**Hand-over after the visit: mobile bag welding gantry**

The customer is a contract-packing service company. Its crews repack powders and moisture-sensitive parts in their clients' warehouses, and it builds and mends its own field equipment. It wants a mobile bag welding gantry: one person rolls it up to a loaded pallet, it draws the air out of a large bag, and it welds the mouth shut.

- 20 machines a year, at about EUR 25,000 each in parts and labour.
- Bags and liners of PE or aluminium laminate. Two parallel seams, each 3 mm wide and 1,100 mm long. The pallet bears the bag; the film pulls on the machine with up to 5 kg.
- The pallet stays on the floor. It is 1,200 mm wide and up to 1,000 mm deep.
- Mouths lie 1,000 to 1,350 mm above the floor. The welding place must move 500 mm in depth and 250 mm to either side of the middle, and return to set places without measuring.
- At the busiest, one bag every 30 s. The height changes up to 20 times a day, for ten years.
- No hand setting may need more than 80 N.
- It passes doorways 2,000 mm wide and 2,200 mm high, and rides on a tail lift: 400 kg at most.
- Sites give 400 V from a 16 A five-pole socket, of which we may draw 1,900 W, and air at 6 bar. Some bags get protective gas, at 1 bar at most.
- Indoors, on level concrete, in dust; wiped down with a damp cloth every day.
- Hands work at the mouth. Whatever can trap them closes with 150 N at most, and opens again by itself if blocked, until the gap is under 8 mm. Electrics to EN 60204-1.

Their workshop welds, turns, mills and assembles. Regional suppliers cover castings, sheet metal, plastics, profiles, rubber, coating, forgings and controls.

# The design

## What the pallet and the bag ask for

Sizes are in mm; x runs forward from the rear of the base. The pallet stands on the floor, so the base must go round it and the welding head must hang over it from one side. The worst load case is the head fully forward and fully to one side, with 5 kg of film on the jaws. I estimate the head at 48 kg and the sliding frame that carries it at 48 kg.

## Reaching over without tipping

| Choice | Taken | Rejected, and why |
|---|---|---|
| Frame | U-base with one column | Portal over the pallet: its beam must clear mouths at 1,350, and two sides must lift in step |
| Settings | Handwheel and two hand-pushed slides | Three motor axes: each adds a drive, position sensing and safety circuits against the EUR 25,000, for moves made between bags |
| Reach guide | Telescopic rails, 630 closed | Fixed rails: to carry the head 500 forward they must stand out over the pallet all the time |
| Heat | Bands heated by an impulse | Bars kept hot: they burn hands at the mouth, and the seam is let go while still soft |

The legs stand 1,240 apart, which leaves 20 on each side of the pallet; their tips flare to guide it in. Fully out, the head's weight lies at about x = 1,207. The front wheels touch the floor at x = 1,249 or further forward, so the head stays inside them and no ballast is needed.

The legs are 100 x 50 x 3 tube. With half of 360 kg at mid-span, 1,766 N x 1,233 / 4 = 544 N m, or 24 MPa.

## A lift that stays where it is put

A Tr24x5 screw lifts about 130 kg. The thread needs 1,275 N x 10.75 mm x tan(4.2° + 5.9°) = 2.4 N m and the thrust washer 1.6 N m. That makes 46 N at the handle's 87 mm radius. The lead angle lies below the friction angle, so no brake is needed. The price is 130 turns for the full 650.

Two 30 mm rods guide the lift. At full side shift the nearer arm takes (400.5 + 310) / 801 = 0.89 of the head. Moment on its lift block:

- head: 48 kg at 1.0 m x 0.89 = 419 N m
- film: 5 kg at 1.12 m x 0.89 = 49 N m
- sliding frame: half of 48 kg at 0.65 m = 153 N m

In all about 620 N m. Necks above and below the block put its two ball bushes 152 apart, so each takes 620 / 0.152 = 4.1 kN against a dynamic rating of 8.3 kN. Life is 50 km x (8.3 / 4.1)³, about 415 km; twenty full strokes up and down on 250 days a year make 65 km in ten years.

If the whole moment fell on one section of rod, its stress would be 620,000 / 2,651 = 234 MPa, below the 340 MPa or so at which even the normalised core of Cf53 shaft steel yields. The bushes align themselves, because the rods bend.

## Places found without measuring

Reach has three stations 300 apart, and shift has three 310 apart. At each one a spring-loaded pin (for reach, one on each side) rides up a ramped cam and drops into a slot. Air pulls the pins out, so a lost supply leaves the head locked at its station. Shock absorbers end the side travel: 48 kg at 0.3 m/s is 2.2 J, against their 9 J.

| Axis | Needed | Given |
|---|---|---|
| Jaw | 0.2 MPa on 2 x 1,100 x 3: 1,320 N | two 40 bore cylinders at 6 bar: 1,508 N, of which friction and pressure loss may take 12 %; to be measured |
| Clamp | about 300 N to squeeze the strips | two 32 bore cylinders: 965 N |
| Lance, up | about 50 N of weight, plus drag of hoses and sponge | 25 bore at 3 bar: 147 N |
| Lock pins | spring, 20 N, plus friction | 20 bore: 121 N after the spring |

## An even seam 1,100 long

Each jaw is two stacked bars, each with its own band, so the seams lie 15 apart. The two bands of a jaw are in series on 48 V: 48² / 2.6 ohm = 886 W, or 1,772 W for both jaws. An impulse of 3 s every 30 s averages 177 W.

Under full force the jaws' ends bend back by 0.8. The groove under each sealing pad is therefore 0.8 deeper in the middle, and the force bends the jaw straight. Leaf springs at both ends keep the bands taut as they grow with heat.

## Air out before the weld

A flat lance comes down between two clamp bars, and a hollow sponge closes the film round it. It draws the air out, can let gas in, and rises before the jaws close. Its filter keeps powder from the hose; a vibrator and a puff of air clean it.

## Hands at the mouth

A guard would block the work. Jaws and clamp therefore close at 0.5 and 0.6 bar: 126 N and 96 N before friction. Full pressure follows only when the switches on both cylinders report a gap under 6. If the bars are not shut in 1.5 s, they open.

The lance rises at 3 bar. If it doesn't reach its end switch in time, up or down, the PLC opens the clamp and sends it back. A vent valve at the foot of its cylinder frees it by hand after a stop.

## Twenty a year: cut, fold and mill

No part needs a mould or a casting pattern. Extrusion dies are cheap enough for the long bars.

| Pieces | Material | Process | What it asks of the shape |
|---|---|---|---|
| Base tubes | 304 stainless | sawn, welded | square ends, vent holes |
| Base sheet, covers, lance box | 304 stainless | laser, folded | one thickness, open bends |
| Arms, beam, head plates, blocks | aluminium 6061-T6 | sawn flat bar, milled | flat faces, few set-ups |
| Posts, jaw and clamp bars | aluminium 6063-T6 | extruded profile, sawn; jaws' pad grooves milled | one section, but for those grooves |
| Guide rods | hardened shaft | cut, tapped | threads in the soft core only |
| Cabinet | DC01 steel | folded, welded, powder coated | |
| Mounting plate | aluminium 5052-H32 | laser, tapped | |
| Pins, push rods; band terminals | 304; brass C360 | turned | round |
| Band end blocks; leaf springs | PTFE; 301 spring steel | milled; laser, bent | |
| Clamp strips | silicone, foam | cut from hollow profile | |

Bought: castors, screw and nut, telescopic rails, bushes, cylinders, valves, energy chains, transformer, band controller, PLC and safety relay.

## Hoses and cables over three slides

Three energy chains in series, one for each slide, carry the suction hose, gas and air tubes, heater leads, signals and earth. Those for lift and reach hang on one side; the third runs across above the shift rods. The mains cord and air hose coil on the other arm.

## Building and mending it

Weld the base and fit the castors. Bolt on the rear posts, lower the screw with its nut, then close the column. Fit the cabinet next, before the arms. Build the head aside and thread its rods through it. Add jaws, lance and chains last.

For service, the air units come off with the rear panel, and the lance filter opens with wing nuts. With the lift at its lowest and the head pushed fully forward, a grease gun reaches the nut through two holes.

## Check against the brief

- Two seams, 3 x 1,100: met in size; strength on each film to be tested.
- Film pull of 5 kg: met in rods and bushes. The telescopic rails must bear 71 kg each at full reach, acting 500 mm ahead of the moving rail's middle; their maker has still to confirm that. The lift bushes are specified for 8.2 kN static, against 4.1 kN.
- Pallet 1,200 x 1,000: met; legs 1,240 apart, and the base's 1,608 less 410 of deck leaves 1,198 in depth.
- Mouth height: met, 878 to 1,528.
- Depth and side travel, set places: met, 600 and ±310.
- A bag every 30 s: to be tested; the heater allows one every 20 s.
- Ten years of height changes: met by calculation at the bushes; wear of the screw's nut to be tested.
- 80 N by hand: handwheel met, 46 N; slides to be tested.
- Doorway: met with lift and lance down and the head centred, 1,932 high and 1,710 wide with brake pedals turned out.
- 400 kg: about 330 kg estimated, and about 360 kg by adding up the pieces; to be weighed.
- Rolled by one person: the push on level concrete is to be measured.
- 400 V, air at 6 bar, gas at 1 bar: met by rating, with 4.5 A for the transformer, an air unit for 10 bar and a gas regulator that ends at 1 bar.
- 1,900 W: to be tested. The bands take 1,772 W, which leaves 128 W for losses and controls during the impulse. Transformer losses of 7 % would use that up; if the draw is too high, the band controller must cap the power and lengthen the impulse.
- Dust and wiping: not yet met. Stainless and aluminium surround the bag; the open chains will gather dust. The guide rods are bare steel, which rusts under a damp cloth, so they must be changed to hard-chromed ones; dust and wiping are then to be tested.
- 150 N: to be tested. At 6 bar the rising lance would squeeze a hand between slider and tower cap with about 295 - 50 = 245 N. A 3 bar regulator in its up line brings that down to 147 - 50 = 97 N; whether it then still lifts against the drag of hoses and sponge has to be tested. At 0.6 bar the jaw's 151 N would be just over the limit before friction, so its regulator is sealed at 0.5 bar, which gives 126 N; whether the jaw then still shuts within 1.5 s has to be tested, as for the clamp at 0.6 bar. If either sticks, it needs low-friction cylinders.
- Opening when blocked: to be tested. Jaws and clamp open after 1.5 s. The lance comes down with under 75 N, but without a way back it would have to be lifted by hand. So the PLC opens the clamp and sends the lance back, whether it was rising or coming down, when it doesn't reach its end switch in time. On the way down that time must be longer than 210 / 100 = 2.1 s, the length of a free stroke; it has to be found by test. The stop button shuts air in below the lance's piston, which could hold a hand fast at the top with 97 N. The vent valve's button, about 640 below the tower cap and in reach of the free hand, lets that air out, and the lance can be pushed down.
- EN 60204-1: to be tested.
- EUR 25,000: not costed; parts and labour have to be priced before release. Hand settings, cut and folded parts, and catalogue controls serve it.

Trade-offs I accept:

- The rods' bending lets the seam droop by an estimated 4 to 7.5 mm at full reach. The operator takes it out with up to 1.5 turns of the wheel.
- The open clamp leaves only 18.5 mm, so film is fed up by hand.
- With lift and lance at the top, the hoses need about 2.8 m of headroom.

The tests of closing force and of opening when blocked hold up the machine's release, because hands depend on them.

design.py (build123d, millimetres) builds the pieces and their assembly, and ends with product, the parts list, where each made piece names the folder of its shop programs. Its other words: bodies: what moves as one, the first standing still; joins: how the copies of a body hold; joints: a tree, each at 0 in the pose drawn; flexible: thin and springy; stops: copies that meet at the end of a range; loops: pins that close a linkage; couples: gears, screws, belts and cables; followers: pushed along until they touch; cables: drawn only; order: each copy with the way it comes from, and how far; show: about six seconds of the product at work; yearly: how many are made in a year; spec: the ratings, loads, sizes and flows of such a product; drives: what moves each axis; tools: tool points with their payload; unit: two parts of one bought reducer or screw. Part 1 of 6:

FILE: design.py
"""Mobile bag welding gantry: U-base, column, three hand-set slides, impulse jaws and a suction lance.
x points to the open side of the base, y across it (the chains hang at -y), z up."""

import cmath
import itertools
import math
from contextlib import contextmanager

from build123d import *


# Metric fasteners (ISO 261, 273, 4762, 4017, 7380, 7089)
PITCH = {3: 0.5, 4: 0.7, 5: 0.8, 6: 1, 8: 1.25, 10: 1.5, 12: 1.75}
CLEARANCE = {3: 3.4, 4: 4.5, 5: 5.5, 6: 6.6, 8: 9, 10: 11, 12: 13.5}
COUNTERBORE = {4: 8, 5: 10, 6: 11, 8: 15, 10: 18}
CAP_HEAD = {3: 5.5, 4: 7, 5: 8.5, 6: 10, 8: 13, 10: 16}
HEX_HEAD = {5: (8, 3.5), 6: (10, 4), 8: (13, 5.3), 10: (16, 6.4), 12: (18, 7.5)}
WASHER = {6: (12, 1.6), 8: (16, 1.6), 10: (20, 2), 12: (24, 2.5)}
BUTTON_HEAD = {4: (7.6, 2.2), 5: (9.5, 2.75), 6: (10.5, 3.3), 8: (14, 4.4)}
SUNK_HEAD, SUNK_BELOW = 19, 0.54  # countersink for ISO 10642 M8, and how far the head lies below the face
FLANGE_HEAD = {5: (8, 5.4, 11.8), 8: (13, 8.1, 18), 10: (15, 9.2, 22.3)}  # DIN 6921: across flats, height, flange
DOWEL, DOWEL_L, DOWEL_PRESS, DOWEL_SLIP = 8, 24, 7.98, 8.02
LEAD_IN, STUD_CHAMFER, DRILL_POINT = 0.5, 0.8, 0.6
SEAT_PLAY, OVERSIZE = 0.05, 0.04  # drawn-cup and wrapped bushes come larger than their seats

# Base: 1240 clear between the legs takes a 1200 pallet
TUBE_W, TUBE_H, TUBE_WALL, TUBE_R = 50, 100, 3, 4.5
BASE_BOTTOM = 118
BASE_MID, BASE_TOP = BASE_BOTTOM + TUBE_H / 2, BASE_BOTTOM + TUBE_H
BASE_HALF, LEG_INNER, LEG_END = 800, 620, 1370
LEG_OUTER = LEG_INNER + TUBE_W
BASE_SHEET = 2
REAR_TUBE_L, LEG_L, CROSS_TUBE_L = 2 * (BASE_HALF - BASE_SHEET), LEG_END - TUBE_W, 2 * LEG_INNER
VENT = 5  # in the underside of each tube
DECK_DEPTH, DECK_MARGIN = 410, 3
DECK_Z = BASE_TOP + BASE_SHEET
BEARER_T, BEARER_Y = 10, (120, 305)  # plates under the column
TIP_KNEE, TIP_L, TIP_ANGLE = 60, 240, 45
PAD_L, PAD_H, PAD_T, PAD_BOLTS = 170, 61, 3, 105
PAD_W = BASE_HALF - LEG_OUTER
CASTOR_Y, CASTOR_X = 755, (52, 1285)
CASTOR_HOLES, CASTOR_PLATE, CASTOR_H = (80, 60), (100, 85, 3), 108
WHEEL_D, WHEEL_W, WHEEL_TRAIL = 80, 30, 36
CASTOR_TURN = {(0, -1): 150, (0, 1): 80, (1, -1): 230, (1, 1): 350}
PAD_X = (TUBE_W + PAD_BOLTS, LEG_END - PAD_BOLTS)
PAD_BLOCK_W = 76

# Column
COLUMN_X, TOP_Z, TOP_T, TOP_HALF, TOP_CORNER = 207, 1760, 15, 382, 15
POST, POST_WALL, POST_WEB, POST_BORE, POST_R = 45, 2.5, 9, 10.2, 3
POST_DX, POST_Y = 52.5, (147.5, 277.5)
POST_L = TOP_Z - DECK_Z
COLUMN_HALF_X, COLUMN_HALF_Y = POST_DX + POST / 2, POST_Y[1] + POST / 2
GAP_Y = (119, POST_Y[0] - POST / 2)  # the lift lugs come out here
PANEL_T, REAR_PANEL_T, PANEL_GAP = 1.5, 2, 1
COLUMN_REAR = COLUMN_X - COLUMN_HALF_X
AIR_WALL = COLUMN_REAR - REAR_PANEL_T
COLUMN_FRONT = COLUMN_X + COLUMN_HALF_X + PANEL_T
FRONT_SCREW_Z, SIDE_SCREW_Z, REAR_SCREW_Z = (269, 1711), (269, 760, 1350, 1711), (245, 490)
BATTEN_W, BATTEN_H, BATTEN_FIX_Y, BATTEN_PANEL_Y = 20, 36, 60, 97
BATTEN_X = COLUMN_HALF_X - BATTEN_W / 2

# Lift: Tr24 x 5 screw, lead angle 4.2 degrees, self-locking
LIFT_RANGE, LIFT_Z, LIFT_H = 650, 930, 150
LIFT_TOP = LIFT_Z + LIFT_H / 2
ROD_D, ROD_Y = 30, 341
LIFT_BUSH_D, LIFT_BUSH_L = 47, 68  # self-aligning ball bushes
NECK_HALF, NECK_DOWN, NECK_UP = 39, 15, 55  # a neck at each end of the lift block spreads its bushes against the head's moment
NECK_ENDS = (-LIFT_H / 2 - NECK_DOWN, LIFT_H / 2 + NECK_UP)
BUSH_COVER_T, BUSH_COVER_SCREWS = 2, (30, -14)
FOOT_TOP, FOOT_H, FOOT_R, FOOT_HALF, FOOT_FLANGE, TOP_SEAT = 848, 56, 24, 67, 19, 4
FOOT_SEAT, FOOT_BORE, FOOT_SCREW_Z, FOOT_PIN, FOOT_PIN_L, FOOT_PIN_Z = 41, ROD_D + 0.03, (800, 840), 5, 28, 820
FOOT_NOTCH, FOOT_NOTCH_HALF = 13, NECK_HALF + 3  # the lower neck dips into it at the lowest lift
LIFT_ROD_BOTTOM = FOOT_TOP - FOOT_NOTCH - FOOT_SEAT + 1  # the rods hang from the top plate; the deep, pinned feet hold them upright
LIFT_ROD_L = TOP_Z + TOP_SEAT - LIFT_ROD_BOTTOM
SCREW_Y, SCREW_D, SCREW_LEAD, JOURNAL, WHEEL_SEAT = 50, 24, 5, 17, 14  # screw
BEARING_D, BEARING_W = 35, 10  # 6003
THRUST_D, THRUST_T, THRUST_SUNK, LOCK_NUT_H = 32, 1.5, 7, 15  # the screw hangs on a PTFE-lined washer, whose drag adds to the hold
BEARING_SEAT = BEARING_D - 0.02  # N7
HOUSING_D, HOUSING_PCD, SPIGOT_D, SPIGOT_H = 64, 50, 38, 4
HOUSING_Z = LIFT_TOP + LIFT_RANGE
HOUSING_L, HOUSING_BORE, HOUSING_RELIEF = TOP_Z - HOUSING_Z, 22, 28
BRIDGE_TOP, BRIDGE_H, BRIDGE_W, BRIDGE_HALF = 825, 26, 56, 165
BRIDGE_Z = BRIDGE_TOP - BRIDGE_H / 2
NUT_D, NUT_L, NUT_FLANGE, NUT_FLANGE_T, NUT_PCD = 32, 44, 55, 12, 45
CARRIER_W, CARRIER_H, CARRIER_HALF, CARRIER_BOLT = 56, 40, 120, 14
NUT_Z = LIFT_TOP - CARRIER_H
GREASE_Z, GREASE_WAY = NUT_Z + CARRIER_H / 2, 25  # at the lowest lift a grease gun reaches the nut through lift plate and panel
COLLAR_D, COLLAR_H, COLLAR_PIN = 32, 20, 8  # the lift's lower stop
COLLAR_Z = NUT_Z - NUT_FLANGE_T - COLLAR_H / 2
LUG_T, LUG_R, LUG_FLANGE, LUG_SCREW_Y, LUG_SCREW_Z = 4, 5, 165, 144, (-50, 0, 50)
HANDWHEEL_Z, HANDWHEEL_D, HANDWHEEL_HUB, HANDLE_R, HANDLE_TURN = 1779, 200, 38, 85, 200
KEY_W, KEY_L, KEY_Z = 5, 25, 1784
BLOCK_X, BLOCK_HALF, BLOCK_L, BLOCK_BORE = (-NECK_HALF, 87), 27, NECK_DOWN + LIFT_H + NECK_UP, ROD_D + 2
LIFT_PLATE_X, LIFT_PLATE_T = COLUMN_X + BLOCK_X[1], 20
LIFT_HALF = ROD_Y + BLOCK_HALF
BLOCK_FRONT_SCREWS, BLOCK_SIDE_X, BLOCK_SIDE_Z = (12, 50), (176, 260), 61
BLOCK_DOWEL_X, DOWEL_SLOT = (176, 276), 4  # they take the arms' moment, the front one in a slot

# Reach: three stations, 300 apart
REACH_RANGE, ARM_Z = 600, 928
INNER_X, INNER_Z, INNER_T = (-325, 314), (858, 1008), 15
RAIL_X, RAIL_L, RAIL_W, RAIL_H, RAIL_BACK, RAIL_BOLT_Z = -5, 630, 35, 78, 11, 15
RAIL_LUG, RAIL_DAMPER = 10, (15, 4, 15)
RAIL_Y = LIFT_HALF + INNER_T + RAIL_W / 2
INNER_BOLT_X, ARM_BOLT_X = (-270, -170, 30, 130), (-200, -100, 100, 200)
ARM_X, ARM_H, ARM_T = (-340, 330), 100, 20
ARM_Y = RAIL_Y + RAIL_W / 2 + ARM_T / 2
ARM_TOP, ARM_FACE = ARM_Z + ARM_H / 2, ARM_Y + ARM_T / 2
ARM_END_Z, ARM_DOWEL_Z = (891, 928, 953), 910  # top screw and dowel
ROW_PITCH, ROW_DROP = 20, 12
CAM_L, CAM_LEG, CAM_LIP, CAM_DOWN, CAM_UP, CAM_INSET, CAM_TOE, CAM_CREST = 66, 8, 16, 26, 10, 6, 1.5, 10
LOCK_X, LOCK_Y, LOCK_STROKE, LOCK_PIN, LOCK_PIN_L = 295, ARM_FACE - CAM_INSET, 15, 10, 20
CAM_SLOT = (CAM_INSET - 0.5, CAM_INSET + 1.5)  # across the travel, the pin has room for the sag of the slide
LOCK_CLEAR, LOCK_H, LOCK_HALF, LOCK_SCREW, LOCK_STUD = 12, 32, 18, 10, 10
REACH_CAMS = [LOCK_X - k * REACH_RANGE / 2 for k in range(3)]

# Shift: three stations, 310 apart
SHIFT_RANGE, BEAM_Z, BEAM_H, BEAM_T, BEAM_HALF = 310, 925, 200, 20, 553
BEAM_X, BEAM_TOP = ARM_X[1], BEAM_Z + BEAM_H / 2
END_W, END_DEPTH, END_SEAT, END_SCREWS = 50, 83, 30, (11, 89)
END_X, END_Y = BEAM_X + BEAM_T, BEAM_HALF - END_W
SHIFT_BUSH_L, SHIFT_BUSH_SEAT = 50, 39.99  # KH3050 in K7
SHIFT_ROD_X, SHIFT_ROD_Z = 400, 62
SHIFT_ROD_L = 2 * (END_Y + END_SEAT)
SHIFT_BLOCK_X, SHIFT_BLOCK_W, SHIFT_BLOCK_SCREWS = (362, 436), 60, (18, 22)
SHIFT_BUFFER_X, BUFFER_H = 421, 20
# The head's travel ends close to the chain mast, so shock absorbers brake it before the end and then stop it hard
SHIFT_BUFFER_THREAD, SHIFT_BUFFER_IN, SHIFT_BUFFER_STROKE = (12, 1), 32, 10
PLUNGER_D, PLUNGER_ROD, PLUNGER_HEAD, PLUNGER_PISTON = 8, 3.2, 3, 6
SHIFT_BLOCK_Y = END_Y - SHIFT_RANGE - BUFFER_H - SHIFT_BLOCK_W / 2
SHIFT_LOCK_X, SHIFT_LOCK_Y, SHIFT_LOCK_SCREW_X, SHIFT_LOCK_TOE = BEAM_X + CAM_INSET, SHIFT_BLOCK_Y + LOCK_SCREW, 373, 22
SHIFT_CAMS = [SHIFT_LOCK_Y + k * SHIFT_RANGE for k in (-1, 0, 1)]
MAST_W, MAST_T, MAST_R, MAST_TOP, MAST_FLANGE = 140, 6, 6, 1262, 73
MAST_SCREW_X, MAST_SCREW_Z = (BEAM_X + BEAM_T / 2, 417), 80

# Head
HEAD_X, HEAD_FRONT, HEAD_T, HEAD_HALF, COVER_T = SHIFT_BLOCK_X[1], 603, 15, 240, 1.5
BAR_W, ARCH_H, ARCH_POST_W, ARCH_POST_BOTTOM, ARCH_REBATE, ARCH_CORNER = 20, 38, 40, 836, 7, 8
# The arch bar's tongue stands clear of its groove's floor, so the post bears on the two outer lands; its screw lies toward the lower one
TONGUE_H, TONGUE_L, TONGUE_GROOVE, TONGUE_SCREW = 20, 2.7, 3, -3
BAR_X, BAR_Y = HEAD_X + HEAD_T, HEAD_HALF - BAR_W / 2
FRONT_HALF, FRONT_MID = HEAD_HALF - BAR_W, HEAD_FRONT - HEAD_T / 2
ARCH_Z, ARCH_SCREW = BEAM_TOP - ARCH_H / 2, 10
CHEEK_FRONT_Z, CHEEK_BACK_Z, CHEEK_TOP_X = (836, 879, 922, 965), (840, 955), (500, 582)
SIDE_COVER_X, SIDE_COVER_Z, TOP_COVER_X = (478, 568), (1014, 840), (462, 548)
SHELF_Z, SHELF_T, SHELF_DEPTH, SHELF_SCREW_X = BEAM_TOP - ARCH_H, 15, 84, (622, 665)
GLAND_Y, GLAND_Z = 190, 1005
TOP_GLANDS, TOP_GROMMET = ((568, 160), (550, 198), (515, 198)), (510, 140)
HUB_Z, HUB_SIZE, HUB_SCREW = 995, (130, 30, 22), 58  # sensor distributor
HEATER_BLOCK_Y, HEATER_BLOCK_SIZE, HEATER_BLOCK_SCREW, HEAD_EARTH_Y = -130, (54, 24, 22), 21, 110
SHELF_WAY = (630, -135, 13)
CLIP_X, CLIP_Z, CONDUIT_D, CONDUIT_OFF, CONDUIT_OUT, CONDUIT_BEND, CONDUIT_PITCH = 700, 924, 21, 17.5, 15, 55, 5

# Jaws: two 3 mm seams, 1100 long. A jaw is two stacked bars, each with its own pad, band, cover and end springs
JAW_Z, JAW_H, JAW_BAR, JAW_HALF, JAW_GAP, FRONT_JAW_X = 878, 30, 42, 560, 55, 775
NOSE_L, NOSE_H = 20, 14  # the cover's flanks lie in the rebates of the bar's nose
PAD_STRIP_W, PAD_STRIP_T, PAD_GROOVE = 10, 4, 2
JAW_FORCE, JAW_STIFFNESS, CAMBER_STEP = 1500, 69000 * 155000, 20  # N at 6 bar, and E I of two bars; the groove follows their bending line
BAND_W, BAND_T, BAND_Z, BAND_TAB, TAPE_T = 3, 0.25, JAW_H / 4, 10, 0.25
PAD_FACE = JAW_BAR - PAD_GROOVE + PAD_STRIP_T
REAR_JAW_X = FRONT_JAW_X - 2 * (PAD_FACE + BAND_T + TAPE_T) - JAW_GAP
TENSION_T, TENSION_RIB, TENSION_TAIL, TENSION_TOE, TENSION_R = 16, 1, 14, (36, 10), 3
TENSION_SCREWS, TENSION_WEB = (11, 28), 4
# The leaf springs give 4.6 N/mm and are set 4.8 at the tip: 22 N in a cold band, 16 N when it has grown by 2.6
LEAF_W, LEAF_T, LEAF_R, LEAF_ROOT, LEAF_RISE, LEAF_FREE, LEAF_LIP, LEAF_SETBACK = 11, 0.8, 3.2, 4, 3, 7, 9, 1
BAND_END = JAW_HALF + TENSION_T + LEAF_T + (PAD_FACE - LEAF_SETBACK - LEAF_ROOT) * math.tan(math.radians(LEAF_RISE)) + BAND_T
BAND_SCREW, BAND_WAY, COVER_OVER = -7, 10, 1.5
BAND_CLAMP_D, BAND_CLAMP_L, BAND_CLAMP_COLLAR, BAND_CLAMP_THREAD, BAND_CLAMP_GRUB = 8, 14, (10, 2), 7, 10  # the brass terminal in the block
CLAMP_Z, CLAMP_H, CLAMP_BAR, CLAMP_HALF, CLAMP_RANGE, REAR_CLAMP_X = 848, 24, 28, 556, 25, 658.5
SPONGE_H, SPONGE_OUT, STRIP_OUT, SPONGE_FOOT, SPONGE_GROOVE = 20, 25, 17, 12, 4
SPONGE_R, SPONGE_WALL, STRIP_WALL = 9, 5, 3  # hollow, so the clamp reaches its stroke's end with about 300 N on the arches
JAW_CYLINDER_Y, GUIDE_Y, CLAMP_CYLINDER_Y = 186, 118, 65
GUIDE_D, GUIDE_L, GUIDE_PCD, GUIDE_SUNK = 16, 155, 38, 4.1  # in LMK16L bushes
CLAMP_GUIDE_Y, CLAMP_GUIDE_D, CLAMP_GUIDE_L, PLAIN_BUSH_SEAT = 150, GUIDE_D - 0.04, 100, 18.01  # ground rods, and ISO 3547 bushes in H7
JAW_LUG_T, JAW_LUG_HALF, JAW_LUG_TONGUE, JAW_LUG_SCREWS = 19, 48, 19, (11, 20)
JAW_LUG_Y = (JAW_CYLINDER_Y + GUIDE_Y) / 2
PUSH_D, PUSH_STUD, PUSH_THREAD = 16, 12, 15
# Compact cylinders to ISO 21287: bore, stroke, body, length, hole square, thread, rod, rod's thread, rod out
JAW_CYLINDER = (40, 60, 54.5, 105, 38, 6, 12, 8, 24)
CLAMP_CYLINDER = (32, CLAMP_RANGE, 47, 69, 32.5, 6, 12, 8, 7)
LOCK_CYLINDER = (20, LOCK_STROKE, 35.5, 52, 22, 4, 10, 6, 6)
CYLINDER_END, PORT_BACK, PORT_H, PORT_TWIN = 12, 8, 14, 5.5
PUSH_X = HEAD_FRONT - HEAD_T + CLAMP_CYLINDER[-1]
PUSH_L = REAR_CLAMP_X - PUSH_X
BOX_W, BOX_H, BOX_DEEP, BOX_LID, BOX_WALL, BOX_FIX, BOX_CORNER = 248, 80, 30, 63, 3, (80, BAND_Z), (117, 33)
BUTTON_PITCH, BUTTON_DROP, BUTTON_HOLE, BOX_SUNK = 39, 9, 22.3, 11

# Lance
LANCE_RANGE, TOWER_TOP, TOWER_HALF, TOWER_DEPTH, TOWER_T = 210, 1655, 60, 45, 2
TOWER_BOLT_Y, TOWER_BOLT_Z, TOWER_PORT, TOWER_WINDOW = 40, 1003, (36, 1060, 25), (40, (1560, 1620))
CAP_T, CAP_HALF, CAP_FRONT, CAP_R = 12, 70, 688, 4.5
DRIVE_X, DRIVE_W, DRIVE_SCREWS = 640, 44, 16
DRIVE_L = TOWER_TOP - CAP_T - SHELF_Z
LANCE_ROD_X, LANCE_ROD_Y, LANCE_ROD_D = 667, 59, 12
SMALL_BUSH_L, SMALL_BUSH_SEAT = 28, 18.99  # KH1228 in K7
LANCE_ROD_L = DRIVE_L + 2 * TOP_SEAT
SLIDER_X, SLIDER_HALF, SLIDER_Z, SLIDER_H = (650, 688), 78, 1375, 102
RUNNER_FACE, RUNNER_L, RUNNER_SCREWS = 672, 90, (9, 35)
BUFFER_AT, STOP_H, STOP_X, STOP_Y = (676, 37), 18, (652, 686), (-72, 100)
STOP_TOP = SLIDER_Z - SLIDER_H / 2 - BUFFER_H
SWITCH_SCREWS, SLIDER_EARTH = (680, 20), (680, -SLIDER_HALF, SLIDER_Z - 40)
LANCE_X, LANCE_W, LANCE_T, LANCE_WALL, LANCE_TIP = 719, 60, 10, 1.5, 810
# The tip is flat, so that the sponge shuts the film round it; it is welded up from sheet instead of drawn
NOZZLE_L, NOZZLE_T, NOZZLE_SLIT, NOZZLE_X = 115, 1, (2.5, 38), LANCE_X + LANCE_T - LANCE_WALL
LANCE_BOTTOM = LANCE_TIP + NOZZLE_L + LANCE_WALL
FILTER_Z, FILTER_H, FILTER_DEPTH, FILTER_SLANT, FILTER_T = 1280, 198, 67, 35, 1.5
FILTER_KNEE = (FILTER_DEPTH - LANCE_T) / math.tan(math.radians(FILTER_SLANT))
FILTER_X = LANCE_X + FILTER_DEPTH / 2
LID_L, LID_W, LID_T, LID_STUDS = 96, 92, 4, (40, 38)
GASKET_T, GASKET_SQUEEZED = 3, 2  # closed-cell sponge
LID_Z = FILTER_Z + FILTER_H + LID_T + GASKET_SQUEEZED
EAR_T, EAR_H, EAR_L, EAR_FOOT, EAR_SCREWS = 4, 60, 47, 58, (48, 18)
NIPPLE_X, NIPPLE_D, NIPPLE_H, NIPPLE_BORE, NIPPLE_SPIGOT, NIPPLE_PORT = 760, 26, 47, 14, (20, 14), 30
PIPE_THREAD = (21, 1.814, 14)  # G1/2
GAS_THREAD = (10, 1)  # M10x1
CARTRIDGE_PITCH = 1.5  # M20x1.5
VALVE_Z, VALVE_BARB, GAS_Y_AT, CHECK_Z = LID_Z + LID_T + NIPPLE_H, 165, (784, -42, 1632), 1672
VIBRATOR_PAD, VIBRATOR_HOLES, VIBRATOR_UP = (84, 24, 6), 34, 55
LOOP_X, LOOP_Y, LOOP_Z, LOOP_R = 669, 12, 1798, 91  # the hoses' bow over the tower
TIES_Z, TIES_TURN = (1270, 1450, 1700), (0, 60, 125, 180)

# Cabinet
CABINET_W, CABINET_H, CABINET_DEPTH, CABINET_Z, CABINET_T, CABINET_RIM = 600, 1200, 282, 570, 1.5, 25
CABINET_FRONT, CABINET_MID = COLUMN_REAR - CABINET_DEPTH, CABINET_Z + CABINET_H / 2
DOOR_DEPTH, DOOR_GAP, DOOR_RANGE = 18, 4, 90
SEAL_W, SEAL_CARRIER, SEAL_H, SEAL_IN = 10, 15, 8, 17  # the foam as it is when free; the shut door squeezes it to 5.5
DOOR_X = CABINET_FRONT - DOOR_GAP - DOOR_DEPTH
HINGE_D, HINGE_L, HINGE_LIFT, HINGE_PLAY, HINGE_Z = 10, 50, 18, 0.5, (645, CABINET_MID, 1695)
HINGE_AT = (CABINET_FRONT - HINGE_D / 2 - HINGE_PLAY, (HINGE_D - CABINET_W) / 2)
CABINET_BOLT_Z, PLATE_BOLT_Z = (610, 1711), (680, 1640)
PLATE_W, PLATE_H, PLATE_T, PLATE_Z, PLATE_SPACER = 480, 1000, 6, 1160, 18
PLATE_X = COLUMN_REAR - CABINET_T - PLATE_SPACER - PLATE_T
FLOOR_GLANDS = ((-20, -250), (20, -250), (60, -250), (80, 250), (-60, -250), (100, -250))
MAINS_GLAND, FLOOR_GROMMETS = (25, 229), ((20, -190), (60, 80))
LOOM_PITCH, LOOM_OFF = 6, 6  # five cables side by side to the door
LOOM_ON_WALL, LOOM_ON_DOOR = (-55, CABINET_T - CABINET_W / 2, 1000), (DOOR_X + CABINET_T, -204, 1060)
BACK_GLAND = (212, 615)  # the base's earth wire goes through it
SHELL_EARTH, DOOR_EARTH, DECK_EARTH = (30, CABINET_T - CABINET_W / 2, 930), (DOOR_X + CABINET_T, -204, 940), (COLUMN_X, BACK_GLAND[0], DECK_Z)
BASKET_AT, BASKET_SIZE, BASKET_SCREWS = (-60, 25), (100, 270, 50), 115
# On the door, right and up from its middle as one faces it
PANEL_AT, PANEL_SIZE, PANEL_CUT, PANEL_SCREWS = (0, 482), (187, 90), (156, 78), (86, 30)
DIAL_AT, METER_AT, METER_SIZE, METER_CUT, METER_SCREWS = (-79, 253), (79, 253), (64, 34), (42, 24), 27
ISOLATOR_AT, ISOLATOR_SCREWS, LATCH_AT, RATING_AT, LEGEND_DROP = (0, 28), 24, (-253, 0), (0, -54), 30
# On the mounting plate, right and up from its middle; 35 x 7.5 rails to EN 60715
DIN_L, DIN_UP, DIN_SCREWS, DUCT_UP = 440, (370, 130, -110), (-200, 0, 200), (250, 10, -200)
TRANSFORMER_AT, TRANSFORMER_SCREWS = (-110, -340), (60, 55)
VALVES_AT, VALVES_SCREWS = (120, -370), (88, 30)
LINE_FILTER_AT, LINE_FILTER_SCREWS = (170, -270), 50
# name: rail, place along it, width, height, depth
DIN_UNITS = {"PLC": (0, -110, 152, 76, 48), "Power supply": (0, 40, 50, 125, 115), "Safety relay": (0, 110, 45, 100, 115),
             "Breaker": (1, -150, 54, 85, 70), "Control breaker": (1, -100, 18, 85, 70), "Contactor": (1, -40, 45, 80, 85),
             "Second contactor": (1, 15, 45, 80, 85), "Band controller": (1, 120, 90, 75, 135),
             "Terminal row": (2, -110, 150, 50, 45), "Current transformer": (2, 40, 30, 60, 60), "Vacuum switch": (2, 130, 30, 50, 40),
             "Jaw press valve": (2, 85, 45, 70, 110), "Clamp press valve": (2, 180, 45, 70, 110)}
# Air service on the column's rear panel: y, z and half the distance between the two screws
SERVICE_AT, GAS_REGULATOR_AT, GAS_VALVE_AT, EJECTOR_AT = (145, 385, 50), (35, 385, 15), (240, 300, 9), (-144, 382, 80)
AIR_UNITS = (SERVICE_AT, GAS_REGULATOR_AT, GAS_VALVE_AT, EJECTOR_AT)
COIL_UP, COIL_H = 16, 30
BOWL_FLOOR = 80  # the element stands on a spigot in the bowl and comes away with it after a drop of 12
AIR_OUT, SERVICE_STEP, EJECTOR_DEEP, VACUUM_FILTER_OUT, VACUUM_BARB_OUT = 32, 22, 35, 103, 192

# Energy chains
LINK, LINK_R, LINK_W, LINK_T, LINK_PIN, LINK_BEND, LINK_BACK = 69, 32, 100, 4, 15, 80, 35
LINK_SLOP = 1  # stops inside the hubs keep a link from bending back by more; they are left undrawn
CHAIN_END, CHAIN_HOLES, CHAIN_BASE = 58, (45, 28), 5
CHAIN_Y, CHAIN_X = -502, 415
ANCHOR_X, ANCHOR_T, ANCHOR_Z, ANCHOR_SCREW_Z = -19, 12, (757, 840), (775, 822)
BACKING_X, BACKING_T = (-144, 126), 8  # it stiffens the cabinet's wall behind the anchor
TRAY_X, TRAY_T, TRAY_SCREW_X, DROP_H, DROP_SCREW = (100, 216), 12, (112, 150, 204), 101, 35
CHAIN_FOOT_X, CHAIN_FOOT_Y, CHAIN_FOOT_T, CHAIN_FOOT_SCREW_Y = (374, 456), (175, 255), 10, (186, 208)
# First and last pivot in the chain's plane, heading of its first run, radius of its loop (+ to the left), links
LIFT_CHAIN = ((ANCHOR_X + LINK_R, 770), (TRAY_X[1] + LINK_R, 729), -90, 105, 14)
REACH_CHAIN = ((76, INNER_Z[0] + LINK_R), (BEAM_X + BEAM_T / 2 - CHAIN_HOLES[0], BEAM_TOP + LINK_R), 187.5, -106, 20)
SHIFT_CHAIN = ((-488, MAST_TOP - MAST_T - LINK_R), (285, BEAM_TOP + COVER_T + CHAIN_FOOT_T + LINK_R), 0, -75, 21)
SHIFT_CHAIN_STRAIGHT = 12  # the links of the upper run, which the loop never reaches
PLUG_AT, PLUG_WAY = (-218, 326, 812), (0, 0.26, -0.97)

X, Y, Z = Vector(1, 0, 0), Vector(0, 1, 0), Vector(0, 0, 1)
LOW = (Align.CENTER, Align.CENTER, Align.MIN)
SIDES = (-1, 1)
O = [(0, 0, 0)]


# ---------------------------------------------------------------- features

def both(half, about=0):
    return (about - half, about + half)


def less(values, datum):
    return [value - datum for value in values]


def grid(x, y, z):
    """All points with these coordinates; each is a number or several."""
    return list(itertools.product(*(v if isinstance(v, (list, tuple)) else [v] for v in (x, y, z))))


def bolt_circle(d, z, x=0, y=0):
    """Four places on a circle, on the diagonals."""
    return grid(both(d / 8 ** 0.5, x), both(d / 8 ** 0.5, y), z)


def block(x, y, z, mode=Mode.ADD):
    with Locations((min(x), min(y), min(z))):
        Box(abs(x[1] - x[0]), abs(y[1] - y[0]), abs(z[1] - z[0]), align=Align.MIN, mode=mode)


def boss(points, way, d, length, start=0, mode=Mode.ADD):
    with Locations(*[Plane(Vector(p) + way * start, z_dir=way) for p in points]):
        Cylinder(d / 2, length, align=LOW, mode=mode)


def hexagon(flats, z, height, mode=Mode.ADD):
    with BuildSketch(Plane.XY.offset(z)) as outline:
        RegularPolygon(flats / 2, 6, major_radius=False)
    extrude(outline.sketch, amount=height, mode=mode)


def drill(points, way, d, depth, start=0):
    boss(points, way, d, depth, start, Mode.SUBTRACT)


def pin_hole(points, way, d, depth):
    """A blind hole that ends in the drill's point."""
    drill(points, way, d, depth)
    with Locations(*[Plane(Vector(p) + way * depth, z_dir=way) for p in points]):
        Cone(d / 2, 0, DRILL_POINT * d / 2, align=LOW, mode=Mode.SUBTRACT)


def tap(points, way, m, depth):
    """A blind thread, with its core hole three pitches deeper."""
    drill(points, way, m - PITCH[m], depth + 3 * PITCH[m])
    drill(points, way, m, depth)


def screw_holes(points, way, m, depth, sunk=0):
    drill(points, way, CLEARANCE[m], depth)
    if sunk:
        drill(points, way, COUNTERBORE[m], sunk)


def lead_in(points, way, d):
    with Locations(*[Plane(p, z_dir=way) for p in points]):
        Cone(d / 2 + LEAD_IN, d / 2, LEAD_IN, align=LOW, mode=Mode.SUBTRACT)


def seat(points, way, d, depth):
    drill(points, way, d, depth)
    lead_in(points, way, d)


def relief(d, pitch):
    """Root diameter and width of the groove at the end of a thread."""
    return round(d - 1.5 * pitch, 1), math.ceil(1.6 * pitch)


def stud(z, up, d, length, pitch=0):
    """A spigot on the face at z, upward (1) or downward (-1); with a pitch it is threaded and relieved."""
    root, width = relief(d, pitch)
    foot = [(root / 2, 0), (root / 2, width), (d / 2, width)] if pitch else [(d / 2, 0)]
    turned([(r, z + up * h) for r, h in [(0, 0), *foot, (d / 2, length - STUD_CHAMFER), (d / 2 - STUD_CHAMFER, length), (0, length)]])


def outline(points, radii=()):
    """A closed polygon; radii are pairs of a corner's number and its radius."""
    with BuildSketch() as shape:
        Polygon(*points, align=None)
        for corner, radius in radii:
            fillet(shape.vertices().sort_by_distance((*points[corner], 0))[0], radius)
    return shape.sketch


def rounded(x, y, radius):
    return outline([(x[0], y[0]), (x[1], y[0]), (x[1], y[1]), (x[0], y[1])], [(k, radius) for k in range(4)])


def slotted(a, b, way, width, depth):
    """Cuts a slot with round ends between two centres."""
    a, b = Vector(a), Vector(b)
    with BuildSketch(Plane((a + b) / 2, x_dir=b - a, z_dir=way)) as shape:
        SlotCenterToCenter((b - a).length, width)
    extrude(shape.sketch, amount=depth, mode=Mode.SUBTRACT)


def folded(points, t, r):
    """The section of a bent sheet: one face runs through the points, the metal lies to their right, r is the inside radius."""
    ways = [(Vector(b) - Vector(a)).normalized() for a, b in zip(points, points[1:])]
    right = [way.cross(Z) for way in ways]
    mitres = [right[0], *((a + b) / (1 + a.dot(b)) for a, b in zip(right, right[1:])), right[-1]]
    other = [(p[0] + t * m.X, p[1] + t * m.Y) for p, m in zip(points, mitres)]
    radii = []
    for k, (a, b) in enumerate(zip(ways, ways[1:]), 1):
        outside = a.cross(b).Z < 0
        radii += [(k, r + t * outside), (-1 - k, r + t * (not outside))]
    return outline([*points, *other[::-1]], radii)


def prism(shape, way, span, mode=Mode.ADD):
    """Extrudes a sketch along x (drawn in y, z), y (drawn in x, z) or z, from one coordinate to another."""
    plane = Plane.YZ if way == X else Plane.XZ if way == Y else Plane.XY
    extrude(Pos(way * span[0]) * (plane * shape), amount=span[1] - span[0], dir=way, mode=mode)


def turned(points, mode=Mode.ADD):
    """Revolves a half section (radius, z) about z."""
    revolve(Plane.XZ * outline(points), Axis.Z, mode=mode)


# ---------------------------------------------------------------- base

def base_tube(length):
    with BuildPart() as tube:
        with BuildSketch(Plane.YZ):
            RectangleRounded(TUBE_W, TUBE_H, TUBE_R)
            RectangleRounded(TUBE_W - 2 * TUBE_WALL, TUBE_H - 2 * TUBE_WALL, TUBE_R - TUBE_WALL, mode=Mode.SUBTRACT)
        extrude(amount=length / 2, both=True)
        drill([(0, 0, -TUBE_H / 2)], Z, VENT, TUBE_WALL)
    return tube.part


def make_rear_tube():
    return base_tube(REAR_TUBE_L)


def make_leg():
    return base_tube(LEG_L)


def make_cross_tube():
    return base_tube(CROSS_TUBE_L)


def make_tube_cap():
    with BuildPart() as cap:
        prism(rounded(both(TUBE_W / 2), both(TUBE_H / 2), TUBE_R), Z, (0, BASE_SHEET))
    return cap.part


def make_deck():
    with BuildPart() as deck:
        prism(rounded(less((DECK_MARGIN, DECK_DEPTH - DECK_MARGIN), COLUMN_X), both(LEG_OUTER - DECK_MARGIN), 2), Z, (0, BASE_SHEET))
        screw_holes(grid(both(POST_DX), [*both(POST_Y[0]), *both(POST_Y[1])], 0), Z, 12, BASE_SHEET)
        screw_holes(grid(BATTEN_X, both(BATTEN_FIX_Y), 0), Z, 6, BASE_SHEET)
    return deck.part


def make_deck_bearer():
    middle = sum(BEARER_Y) / 2
    with BuildPart() as bearer:
        block(less((TUBE_W, DECK_DEPTH - TUBE_W), COLUMN_X), less(BEARER_Y, middle), (0, BEARER_T))
        screw_holes(grid(both(POST_DX), less(POST_Y, middle), 0), Z, 12, BEARER_T)
    return bearer.part


def tip_nose_line():
    """Outer face of the flared wall, from the tip's outer rear corner."""
    wide, slope = BASE_HALF - LEG_INNER, math.radians(TIP_ANGLE)
    rise = wide - BASE_SHEET * (1 + math.cos(slope))
    return [(TIP_KNEE + rise / math.tan(slope), rise - wide), (TIP_KNEE, -wide), (0, -wide)]


def make_tip_nose():
    with BuildPart() as nose:
        prism(folded(tip_nose_line(), BASE_SHEET, BASE_SHEET), Z, both(TUBE_H / 2))
    return nose.part


def make_tip_side():
    with BuildPart() as side:
        prism(folded([(0, -PAD_W), (0, 0), (TIP_L - BASE_SHEET, 0)], BASE_SHEET, BASE_SHEET), Z, both(TUBE_H / 2))
    return side.part


def make_tip_plate():
    t, slope = BASE_SHEET, math.radians(TIP_ANGLE)
    point, inner = tip_nose_line()[0][0] - t * math.sin(slope), LEG_INNER - BASE_HALF + t
    corners = [(0, inner), (TIP_KNEE - t * math.tan(slope / 2), inner), (point, -t), (t, -t), (t, -PAD_W), (0, -PAD_W)]
    with BuildPart() as plate:
        prism(outline(corners, [(1, t), (2, 1), (3, t)]), Z, (0, t))
    return plate.part


def castor_holes(x=0, y=0, z=0):
    return grid(both(CASTOR_HOLES[0] / 2, x), both(CASTOR_HOLES[1] / 2, y), z)


def castor_pad(hand):
    """A lid with two skirts; its origin is the top corner between leg and tip."""
    zone, seam = 2 * PAD_T, 0.3
    with BuildPart() as pad:
        prism(folded([(0, 0), (PAD_W, 0), (PAD_W, -PAD_H)], PAD_T, PAD_T), X, (zone - PAD_L, 0))
        prism(folded([(-PAD_L, -PAD_H), (-PAD_L, 0), (0, 0)], PAD_T, PAD_T), Y, (0, PAD_W - zone))
        block((-PAD_L, zone - PAD_L), (PAD_W - PAD_T, PAD_W), (-PAD_H, -zone - PAD_T))
        block((-PAD_L, PAD_T - PAD_L), (PAD_W - zone, PAD_W - PAD_T - seam), (-PAD_H, -zone - PAD_T))
        screw_holes(castor_holes(-PAD_BOLTS, CASTOR_Y - LEG_OUTER), -Z, 8, PAD_T)
        if hand < 0:
            mirror(about=Plane.XZ, mode=Mode.REPLACE)
    return pad.part


def make_castor_pad_left():
    return castor_pad(1)


def make_castor_pad_right():
    return castor_pad(-1)


def make_pad_block():
    with BuildPart() as spacer:
        block(both(CASTOR_PLATE[0] / 2), both(PAD_BLOCK_W / 2), (0, PAD_H - PAD_T))
        screw_holes(castor_holes(), Z, 8, PAD_H - PAD_T)
    return spacer.part


def castor_plate(offset):
    half, thick = CASTOR_PLATE[0] / 2, BASE_BOTTOM - CASTOR_H
    with BuildPart() as plate:
        prism(rounded((min(offset, 0) - half, max(offset, 0) + half), both(CASTOR_PLATE[1] / 2), 6), Z, (0, thick))
        drill(castor_holes(), Z, 8, thick)
        with Locations(castor_holes(offset, 0, thick)):
            CounterSinkHole(CLEARANCE[8] / 2, SUNK_HEAD / 2, thick, 90)
    return plate.part


def make_rear_castor_plate():
    return castor_plate(CASTOR_X[0] - PAD_X[0])


def make_front_castor_plate():
    return castor_plate(CASTOR_X[1] - PAD_X[1])


# ---------------------------------------------------------------- column and lift

def post_section():
    with BuildSketch() as section:
        RectangleRounded(POST, POST, POST_R)
        void = (POST - POST_WEB) / 2 - POST_WALL
        with GridLocations(void + POST_WEB, void + POST_WEB, 2, 2):
            RectangleRounded(void, void, 3, mode=Mode.SUBTRACT)
        with GridLocations(POST_WEB, POST_WEB, 2, 2):
            Circle(POST_WEB / 2)
        Circle(POST_BORE / 2, mode=Mode.SUBTRACT)
    return section.sketch


def column_post(faces, pinned=False):
    """faces: pairs of a face's direction and the heights of its M6 holes above the floor."""
    with BuildPart() as post:
        extrude(post_section(), amount=POST_L)
        drill(O, Z, 12, 32)
        drill([(0, 0, POST_L)], -Z, 12, 32)
        for way, heights in faces:
            tap([way * POST / 2 + Z * z for z in less(heights, DECK_Z)], -way, 6, 11)
        if pinned:
            pin_hole([(0, POST / 2, FOOT_PIN_Z - DECK_Z)], -Y, FOOT_PIN, 11)
    return post.part


def make_corner_post():
    return column_post([(Y, SIDE_SCREW_Z + FOOT_SCREW_Z), (X, REAR_SCREW_Z), (-X, REAR_SCREW_Z)], pinned=True)


def make_middle_post():
    return column_post([(X, (*FRONT_SCREW_Z, BRIDGE_Z)), (-X, CABINET_BOLT_Z + PLATE_BOLT_Z)])


def side_cover(side):
    front, outer = COLUMN_HALF_X + PANEL_T, COLUMN_HALF_Y + PANEL_T
    with BuildPart() as cover:
        prism(folded([(-COLUMN_HALF_X, outer), (front, outer), (front, GAP_Y[1])], PANEL_T, 2), Z, (PANEL_GAP, POST_L - PANEL_GAP))
        screw_holes(grid(front, POST_Y[0], less(FRONT_SCREW_Z, DECK_Z)), -X, 6, PANEL_T)
        screw_holes(grid(-POST_DX, outer, less(SIDE_SCREW_Z, DECK_Z)) + grid(both(POST_DX), outer, less((*FOOT_SCREW_Z, FOOT_PIN_Z), DECK_Z)), -Y, 6, PANEL_T)
        if side < 0:
            mirror(about=Plane.XZ, mode=Mode.REPLACE)
    return cover.part


def make_side_cover_near():
    return side_cover(-1)


def make_side_cover_far():
    return side_cover(1)


def make_centre_panel():
    with BuildPart() as panel:
        block((0, PANEL_T), both(GAP_Y[0]), both(POST_L / 2 - PANEL_GAP))
        screw_holes(grid(0, both(BATTEN_PANEL_Y), both((POST_L - BATTEN_H) / 2)), X, 6, PANEL_T)
        drill([(0, SCREW_Y, GREASE_Z - DECK_Z - POST_L / 2)], X, GREASE_WAY, PANEL_T)
    return panel.part


def air_screws(x, datum=0):
    return [point for y, z, half in AIR_UNITS for point in grid(x, both(half, y), z - datum)]


def make_rear_panel():
    """It carries the air service and comes off with it; above it the cabinet's back closes the column."""
    with BuildPart() as panel:
        block((0, REAR_PANEL_T), both(COLUMN_HALF_Y + PANEL_T), (PANEL_GAP, CABINET_Z - DECK_Z - PANEL_GAP))
        screw_holes(grid(0, both(POST_Y[1]), less(REAR_SCREW_Z, DECK_Z)), X, 6, REAR_PANEL_T)
        screw_holes(air_screws(0, DECK_Z), X, 5, REAR_PANEL_T)
    return panel.part


def make_batten():
    with BuildPart() as batten:
        block(both(BATTEN_W / 2), both(GAP_Y[0]), both(BATTEN_H / 2))
        tap(grid(0, both(BATTEN_FIX_Y), -BATTEN_H / 2), Z, 6, 14)
        tap(grid(BATTEN_W / 2, both(BATTEN_PANEL_Y), 0), -X, 6, 11)
    return batten.part


def make_top_plate():
    screw = [(0, SCREW_Y, 0)]
    with BuildPart() as plate:
        block((-COLUMN_HALF_X, COLUMN_HALF_X + 2), both(TOP_HALF), (0, TOP_T))
        chamfer(plate.edges().filter_by(Axis.Z), TOP_CORNER)
        screw_holes(grid(both(POST_DX), [*both(POST_Y[0]), *both(POST_Y[1])], 0), Z, 12, TOP_T)
        screw_holes(grid(BATTEN_X, both(BATTEN_FIX_Y), TOP_T), -Z, 6, TOP_T, sunk=6.5)
        screw_holes(bolt_circle(HOUSING_PCD, 0, y=SCREW_Y), Z, 6, TOP_T)
        screw_holes(grid(0, both(ROD_Y), 0), Z, 12, TOP_T)
        seat(grid(0, both(ROD_Y), 0), Z, ROD_D + SEAT_PLAY, TOP_SEAT)
        drill(screw, Z, 20, TOP_T)
        seat(screw, Z, SPIGOT_D, LOCK_NUT_H + THRUST_T - THRUST_SUNK + 1)
    return plate.part


def make_bearing_housing():
    with BuildPart() as housing:
        Cylinder(HOUSING_D / 2, HOUSING_L, align=LOW)
        boss(O, Z, SPIGOT_D - SEAT_PLAY, SPIGOT_H, HOUSING_L)
        chamfer(housing.faces().sort_by(Axis.Z)[-1].edges(), LEAD_IN)
        drill(O, Z, HOUSING_BORE, HOUSING_L)
        drill(O, Z, HOUSING_RELIEF, BEARING_W + 2)
        seat(O, Z, BEARING_SEAT, BEARING_W)
        drill(O, Z, THRUST_D + 0.2, THRUST_SUNK + SPIGOT_H, HOUSING_L - THRUST_SUNK)
        tap(bolt_circle(HOUSING_PCD, HOUSING_L), -Z, 6, 13)
    return housing.part


def make_screw_bridge():
    rear, top = POST / 2 - POST_DX, [(0, SCREW_Y, BRIDGE_H / 2)]
    with BuildPart() as bridge:
        block((rear, rear + BRIDGE_W), both(BRIDGE_HALF), both(BRIDGE_H / 2))
        screw_holes(grid(rear + BRIDGE_W, both(POST_Y[0]), 0), -X, 6, BRIDGE_W, sunk=5.5)
        drill(top, -Z, HOUSING_RELIEF, BRIDGE_H)
        seat(top, -Z, BEARING_SEAT, BEARING_W)
    return bridge.part


FOOT_BACK = COLUMN_HALF_Y + PANEL_T - ROD_Y
FOOT_FACE = FOOT_BACK + FOOT_FLANGE


def foot_outline():
    """Corners and radii of a flange with a round boss."""
    flat = FOOT_R * math.tan(math.radians(22.5))
    half = [(FOOT_HALF, FOOT_BACK), (FOOT_HALF, FOOT_FACE), (FOOT_R, FOOT_FACE), (FOOT_R, flat), (flat, FOOT_R)]
    return half + [(-x, y) for x, y in half[::-1]], [(2, 9), *[(k, FOOT_R - 1) for k in range(3, 7)], (7, 9)]


def make_rod_foot():
    with BuildPart() as foot:
        prism(outline(*foot_outline()), Z, (-FOOT_H, 0))
        block(both(FOOT_NOTCH_HALF), (FOOT_BACK, FOOT_R), (-FOOT_NOTCH, 0), Mode.SUBTRACT)
        seat([(0, 0, -FOOT_NOTCH)], -Z, FOOT_BORE, FOOT_SEAT)
        drill(O, -Z, 7, FOOT_H)  # vent
        screw_holes(grid(both(POST_DX), FOOT_FACE, less(FOOT_SCREW_Z, FOOT_TOP)), -Y, 6, FOOT_FLANGE)
        drill(grid(both(POST_DX), FOOT_FACE, FOOT_PIN_Z - FOOT_TOP), -Y, FOOT_PIN, FOOT_FLANGE)
    return foot.part

def guide_rod(d, length, m, depth, both_ends=True):
    with BuildPart() as rod:
        Cylinder(d / 2, length, align=LOW)
        chamfer(rod.edges().filter_by(GeomType.CIRCLE), 0.3)
        tap([(0, 0, length)], -Z, m, depth)
        if both_ends:
            tap(O, Z, m, depth)
    return rod.part


def make_lift_rod():
    return guide_rod(ROD_D, LIFT_ROD_L, 12, 24, both_ends=False)


def bush_cover_screws(z):
    return grid(both(BUSH_COVER_SCREWS[0]), BUSH_COVER_SCREWS[1], z)


def make_bush_cover():
    with BuildPart() as cover:
        prism(rounded(both(BLOCK_X[0] + 1), both(BLOCK_HALF - 1), 3), Z, both(BUSH_COVER_T / 2))
        drill(O, Z, ROD_D + 4, BUSH_COVER_T, -BUSH_COVER_T / 2)
        screw_holes(bush_cover_screws(-BUSH_COVER_T / 2), Z, 5, BUSH_COVER_T)
    return cover.part


def make_lift_block():
    """Both flanks have the inner plate's holes, so that one block serves either side."""
    with BuildPart() as body:
        block(BLOCK_X, both(BLOCK_HALF), both(LIFT_H / 2))
        block(both(NECK_HALF), both(BLOCK_HALF), NECK_ENDS)
        drill([(0, 0, NECK_ENDS[1])], -Z, BLOCK_BORE, BLOCK_L)
        for end, up in zip(NECK_ENDS, (-Z, Z)):
            seat([(0, 0, end)], -up, LIFT_BUSH_D + 0.02, LIFT_BUSH_L)
            tap(bush_cover_screws(end), -up, 5, 9)
        for side in SIDES:
            drill(grid(less(BLOCK_DOWEL_X, COLUMN_X), side * BLOCK_HALF, 0), -Y * side, DOWEL_PRESS, DOWEL_L / 2 + 2)
            tap(grid(less(BLOCK_SIDE_X, COLUMN_X), side * BLOCK_HALF, both(BLOCK_SIDE_Z)), -Y * side, 8, 18)
        tap(grid(BLOCK_X[1], both(BLOCK_FRONT_SCREWS[0]), both(BLOCK_FRONT_SCREWS[1])), -X, 8, 17)
    return body.part


def lift_plate_screws(x, z):
    return [point for y in both(ROD_Y) for point in grid(x, both(BLOCK_FRONT_SCREWS[0], y), both(BLOCK_FRONT_SCREWS[1], z))]


def make_lift_plate():
    with BuildPart() as plate:
        block((0, LIFT_PLATE_T), both(LIFT_HALF), both(LIFT_H / 2))
        screw_holes(lift_plate_screws(LIFT_PLATE_T, 0), -X, 8, LIFT_PLATE_T, sunk=9)
        screw_holes(grid(LIFT_PLATE_T, both(LUG_SCREW_Y), LUG_SCREW_Z), -X, 6, LIFT_PLATE_T, sunk=9)
        drill([(0, SCREW_Y, GREASE_Z - LIFT_Z)], X, GREASE_WAY, LIFT_PLATE_T)
    return plate.part


def nut_bolts(z, x=0, y=0):
    return [tuple(Vector(x, y, z) + Y.rotate(Axis.Z, turn) * NUT_PCD / 2) for turn in range(0, 360, 60)]


def make_screw_collar():
    with BuildPart() as collar:
        Cylinder(COLLAR_D / 2, COLLAR_H)
        drill(O, Z, SCREW_D + 0.1, COLLAR_H, -COLLAR_H / 2)
        drill(O, X, COLLAR_PIN, COLLAR_D, -COLLAR_D / 2)
    return collar.part


def make_nut_carrier():
    with BuildPart() as carrier:
        block(both(CARRIER_W / 2), both(CARRIER_HALF), both(CARRIER_H / 2))
        seat([(0, SCREW_Y, -CARRIER_H / 2)], Z, NUT_D + 0.5, CARRIER_H)
        tap(nut_bolts(-CARRIER_H / 2, y=SCREW_Y), Z, 6, 15)
        drill([(CARRIER_W / 2, SCREW_Y, 0)], -X, 6, CARRIER_W / 2)  # grease nipple
        for side in SIDES:
            tap(grid(both(CARRIER_BOLT), side * CARRIER_HALF, 0), -Y * side, 8, 18)
    return carrier.part


def make_lift_lug():
    front = LIFT_PLATE_X - COLUMN_X
    with BuildPart() as lug:
        prism(folded([(front, LUG_FLANGE - CARRIER_HALF), (front, 0), (-CARRIER_W / 2, 0)], LUG_T, LUG_R), Z, both(LIFT_H / 2))
        screw_holes(grid(both(CARRIER_BOLT), 0, both((LIFT_H - CARRIER_H) / 2)), Y, 8, LUG_T)
        screw_holes(grid(front, LUG_SCREW_Y - CARRIER_HALF, LUG_SCREW_Z), -X, 6, LUG_T)
    return lug.part


# ---------------------------------------------------------------- reach

def dowel_slot():
    return grid(both(DOWEL_SLOT / 2, BLOCK_DOWEL_X[1]), INNER_T / 2, LIFT_Z - ARM_Z)


def make_inner_plate():
    (rear, front), (low, high) = INNER_X, less(INNER_Z, ARM_Z)
    face = INNER_T / 2
    with BuildPart() as plate:
        prism(outline([(rear, low + 25), (rear + 25, low), (front, low), (front, high), (rear + 25, high), (rear, high - 25)]), Y, both(face))
        screw_holes(grid(INNER_BOLT_X, face, both(RAIL_BOLT_Z)), -Y, 10, INNER_T)
        screw_holes(grid(BLOCK_SIDE_X, face, both(BLOCK_SIDE_Z, LIFT_Z - ARM_Z)), -Y, 8, INNER_T)
        drill([(BLOCK_DOWEL_X[0], face, LIFT_Z - ARM_Z)], -Y, DOWEL_SLIP, INNER_T)
        slotted(*dowel_slot(), -Y, DOWEL_SLIP, INNER_T)
        pin_hole([(LOCK_X, 0, high)], -Z, DOWEL_PRESS, DOWEL_L / 2 + 2)
        tap(grid(both(LOCK_SCREW, LOCK_X), 0, high), -Z, 6, 13)
        tap(grid(TRAY_SCREW_X, 0, low), Z, 6, 15)
    return plate.part


def make_arm():
    (rear, front), high, face = ARM_X, ARM_H / 2, ARM_T / 2
    row = [REACH_CAMS[-1] + (k - 0.5) * ROW_PITCH for k in range(REACH_RANGE // ROW_PITCH + 2)]
    with BuildPart() as arm:
        prism(outline([(rear, 25 - high), (rear + 25, -high), (front, -high), (front, high), (rear, high)]), Y, both(face))
        screw_holes(grid(ARM_BOLT_X, face, both(RAIL_BOLT_Z)), -Y, 10, ARM_T)
        drill(grid(row, face, high - ROW_DROP), -Y, 6, ARM_T)
        tap(grid(front, 0, less(ARM_END_Z, ARM_Z)), -X, 8, 16)
        pin_hole([(front, 0, ARM_DOWEL_Z - ARM_Z)], -X, DOWEL_PRESS, DOWEL_L / 2 + 2)
    return arm.part


def cam_outline():
    half = CAM_L / 2
    return [(-half, -CAM_DOWN), (half, -CAM_DOWN), (half, CAM_TOE), (CAM_CREST, CAM_UP), (-CAM_CREST, CAM_UP), (-half, CAM_TOE)]


def cam_slot():
    return [(0, -y, CAM_UP) for y in CAM_SLOT]


def make_cam():
    """Its ramps lift the lock pin, which then drops into the short slot. The origin lies on the top edge of the plate that carries it."""
    half, slot = CAM_L / 2, Plane.XZ.offset(-CAM_LEG)
    with BuildPart() as cam:
        prism(outline(cam_outline()), Y, (-CAM_LIP, CAM_LEG))
        block(both(half), (-CAM_LIP, 0), (-CAM_DOWN, 0), Mode.SUBTRACT)
        for width, depth in ((CLEARANCE[6], CAM_LEG), (COUNTERBORE[6], CAM_LEG / 2)):
            with BuildSketch(slot), Locations((0, -ROW_DROP)):
                SlotCenterToCenter(2 * ROW_PITCH, width)
            extrude(amount=depth, mode=Mode.SUBTRACT)
        slotted(*cam_slot(), -Z, LOCK_PIN + 0.5, CAM_UP)
    return cam.part


def lock_guide():
    drill(O, Z, LOCK_PIN + 0.2, LOCK_H)
    tap(grid(both(LOCK_CYLINDER[4] / 2), both(LOCK_CYLINDER[4] / 2), LOCK_H), -Z, 4, 10)


def make_reach_lock_block():
    inner, step = LIFT_HALF - LOCK_Y, INNER_Z[1] - ARM_TOP - LOCK_CLEAR
    with BuildPart() as body:
        block(both(LOCK_HALF), (inner, LOCK_HALF), (0, LOCK_H))
        block(both(LOCK_HALF), (inner, inner + INNER_T), (0, step), Mode.SUBTRACT)
        screw_holes(grid(both(LOCK_SCREW), inner + INNER_T / 2, step), Z, 6, LOCK_H)
        drill([(0, inner + INNER_T / 2, step)], Z, DOWEL_SLIP, LOCK_H)  # dowel and step keep the block from slewing
        lock_guide()
    return body.part


def make_lock_pin():
    with BuildPart() as pin:
        Cylinder(LOCK_PIN / 2, LOCK_PIN_L, align=LOW)
        chamfer(pin.faces().sort_by(Axis.Z)[0].edges(), 1)
        stud(LOCK_PIN_L, 1, 6, LOCK_STUD, PITCH[6])
    return pin.part


def make_chain_anchor():
    out, high = CHAIN_Y - LINK_W / 2 + CABINET_W / 2, ANCHOR_Z[1] - ANCHOR_Z[0]
    with BuildPart() as anchor:
        prism(outline([(0, 0), (0, high), (out + 15, high), (out, high - 15), (out, 0)]), X, (-ANCHOR_T, 0))
        drill(grid(0, both(CHAIN_HOLES[1], out + LINK_W / 2), LIFT_CHAIN[0][1] + CHAIN_HOLES[0] - ANCHOR_Z[0]), -X, 6, ANCHOR_T)
        tap(grid(-ANCHOR_T / 2, 0, less(ANCHOR_SCREW_Z, ANCHOR_Z[0])), -Y, 6, 16)
    return anchor.part


def make_anchor_backing():
    with BuildPart() as backing:
        block(BACKING_X, (0, BACKING_T), both(40))
        screw_holes(grid(ANCHOR_X - ANCHOR_T / 2, 0, less(ANCHOR_SCREW_Z, sum(ANCHOR_Z) / 2)), Y, 6, BACKING_T)
    return backing.part


def make_chain_tray():
    rear, inner = TRAY_X[0] - TRAY_X[1], -LIFT_HALF - CHAIN_Y
    with BuildPart() as tray:
        block((rear, 0), (-LINK_W / 2, inner), (-TRAY_T, 0))
        screw_holes(grid(less(TRAY_SCREW_X, TRAY_X[1]), inner - INNER_T / 2, 0), -Z, 6, TRAY_T)
        screw_holes(grid(-TRAY_T / 2, both(DROP_SCREW), 0), -Z, 5, TRAY_T)
        drill(grid(REACH_CHAIN[0][0] + CHAIN_HOLES[0] - TRAY_X[1], both(CHAIN_HOLES[1]), 0), -Z, 6, TRAY_T)
    return tray.part


def make_drop_plate():
    with BuildPart() as plate:
        block((-TRAY_T, 0), both(LINK_W / 2), (-DROP_H, 0))
        tap(grid(-TRAY_T / 2, both(DROP_SCREW), 0), -Z, 5, 15)
        drill(grid(0, both(CHAIN_HOLES[1]), LIFT_CHAIN[1][1] + CHAIN_HOLES[0] - INNER_Z[0] + TRAY_T), -X, 6, TRAY_T)
    return plate.part


# ---------------------------------------------------------------- shift

def end_block_screws(x, z):
    return [point for y in both(END_Y + END_W / 2) for point in grid(x, both(END_SCREWS[0], y), both(END_SCREWS[1], z))]
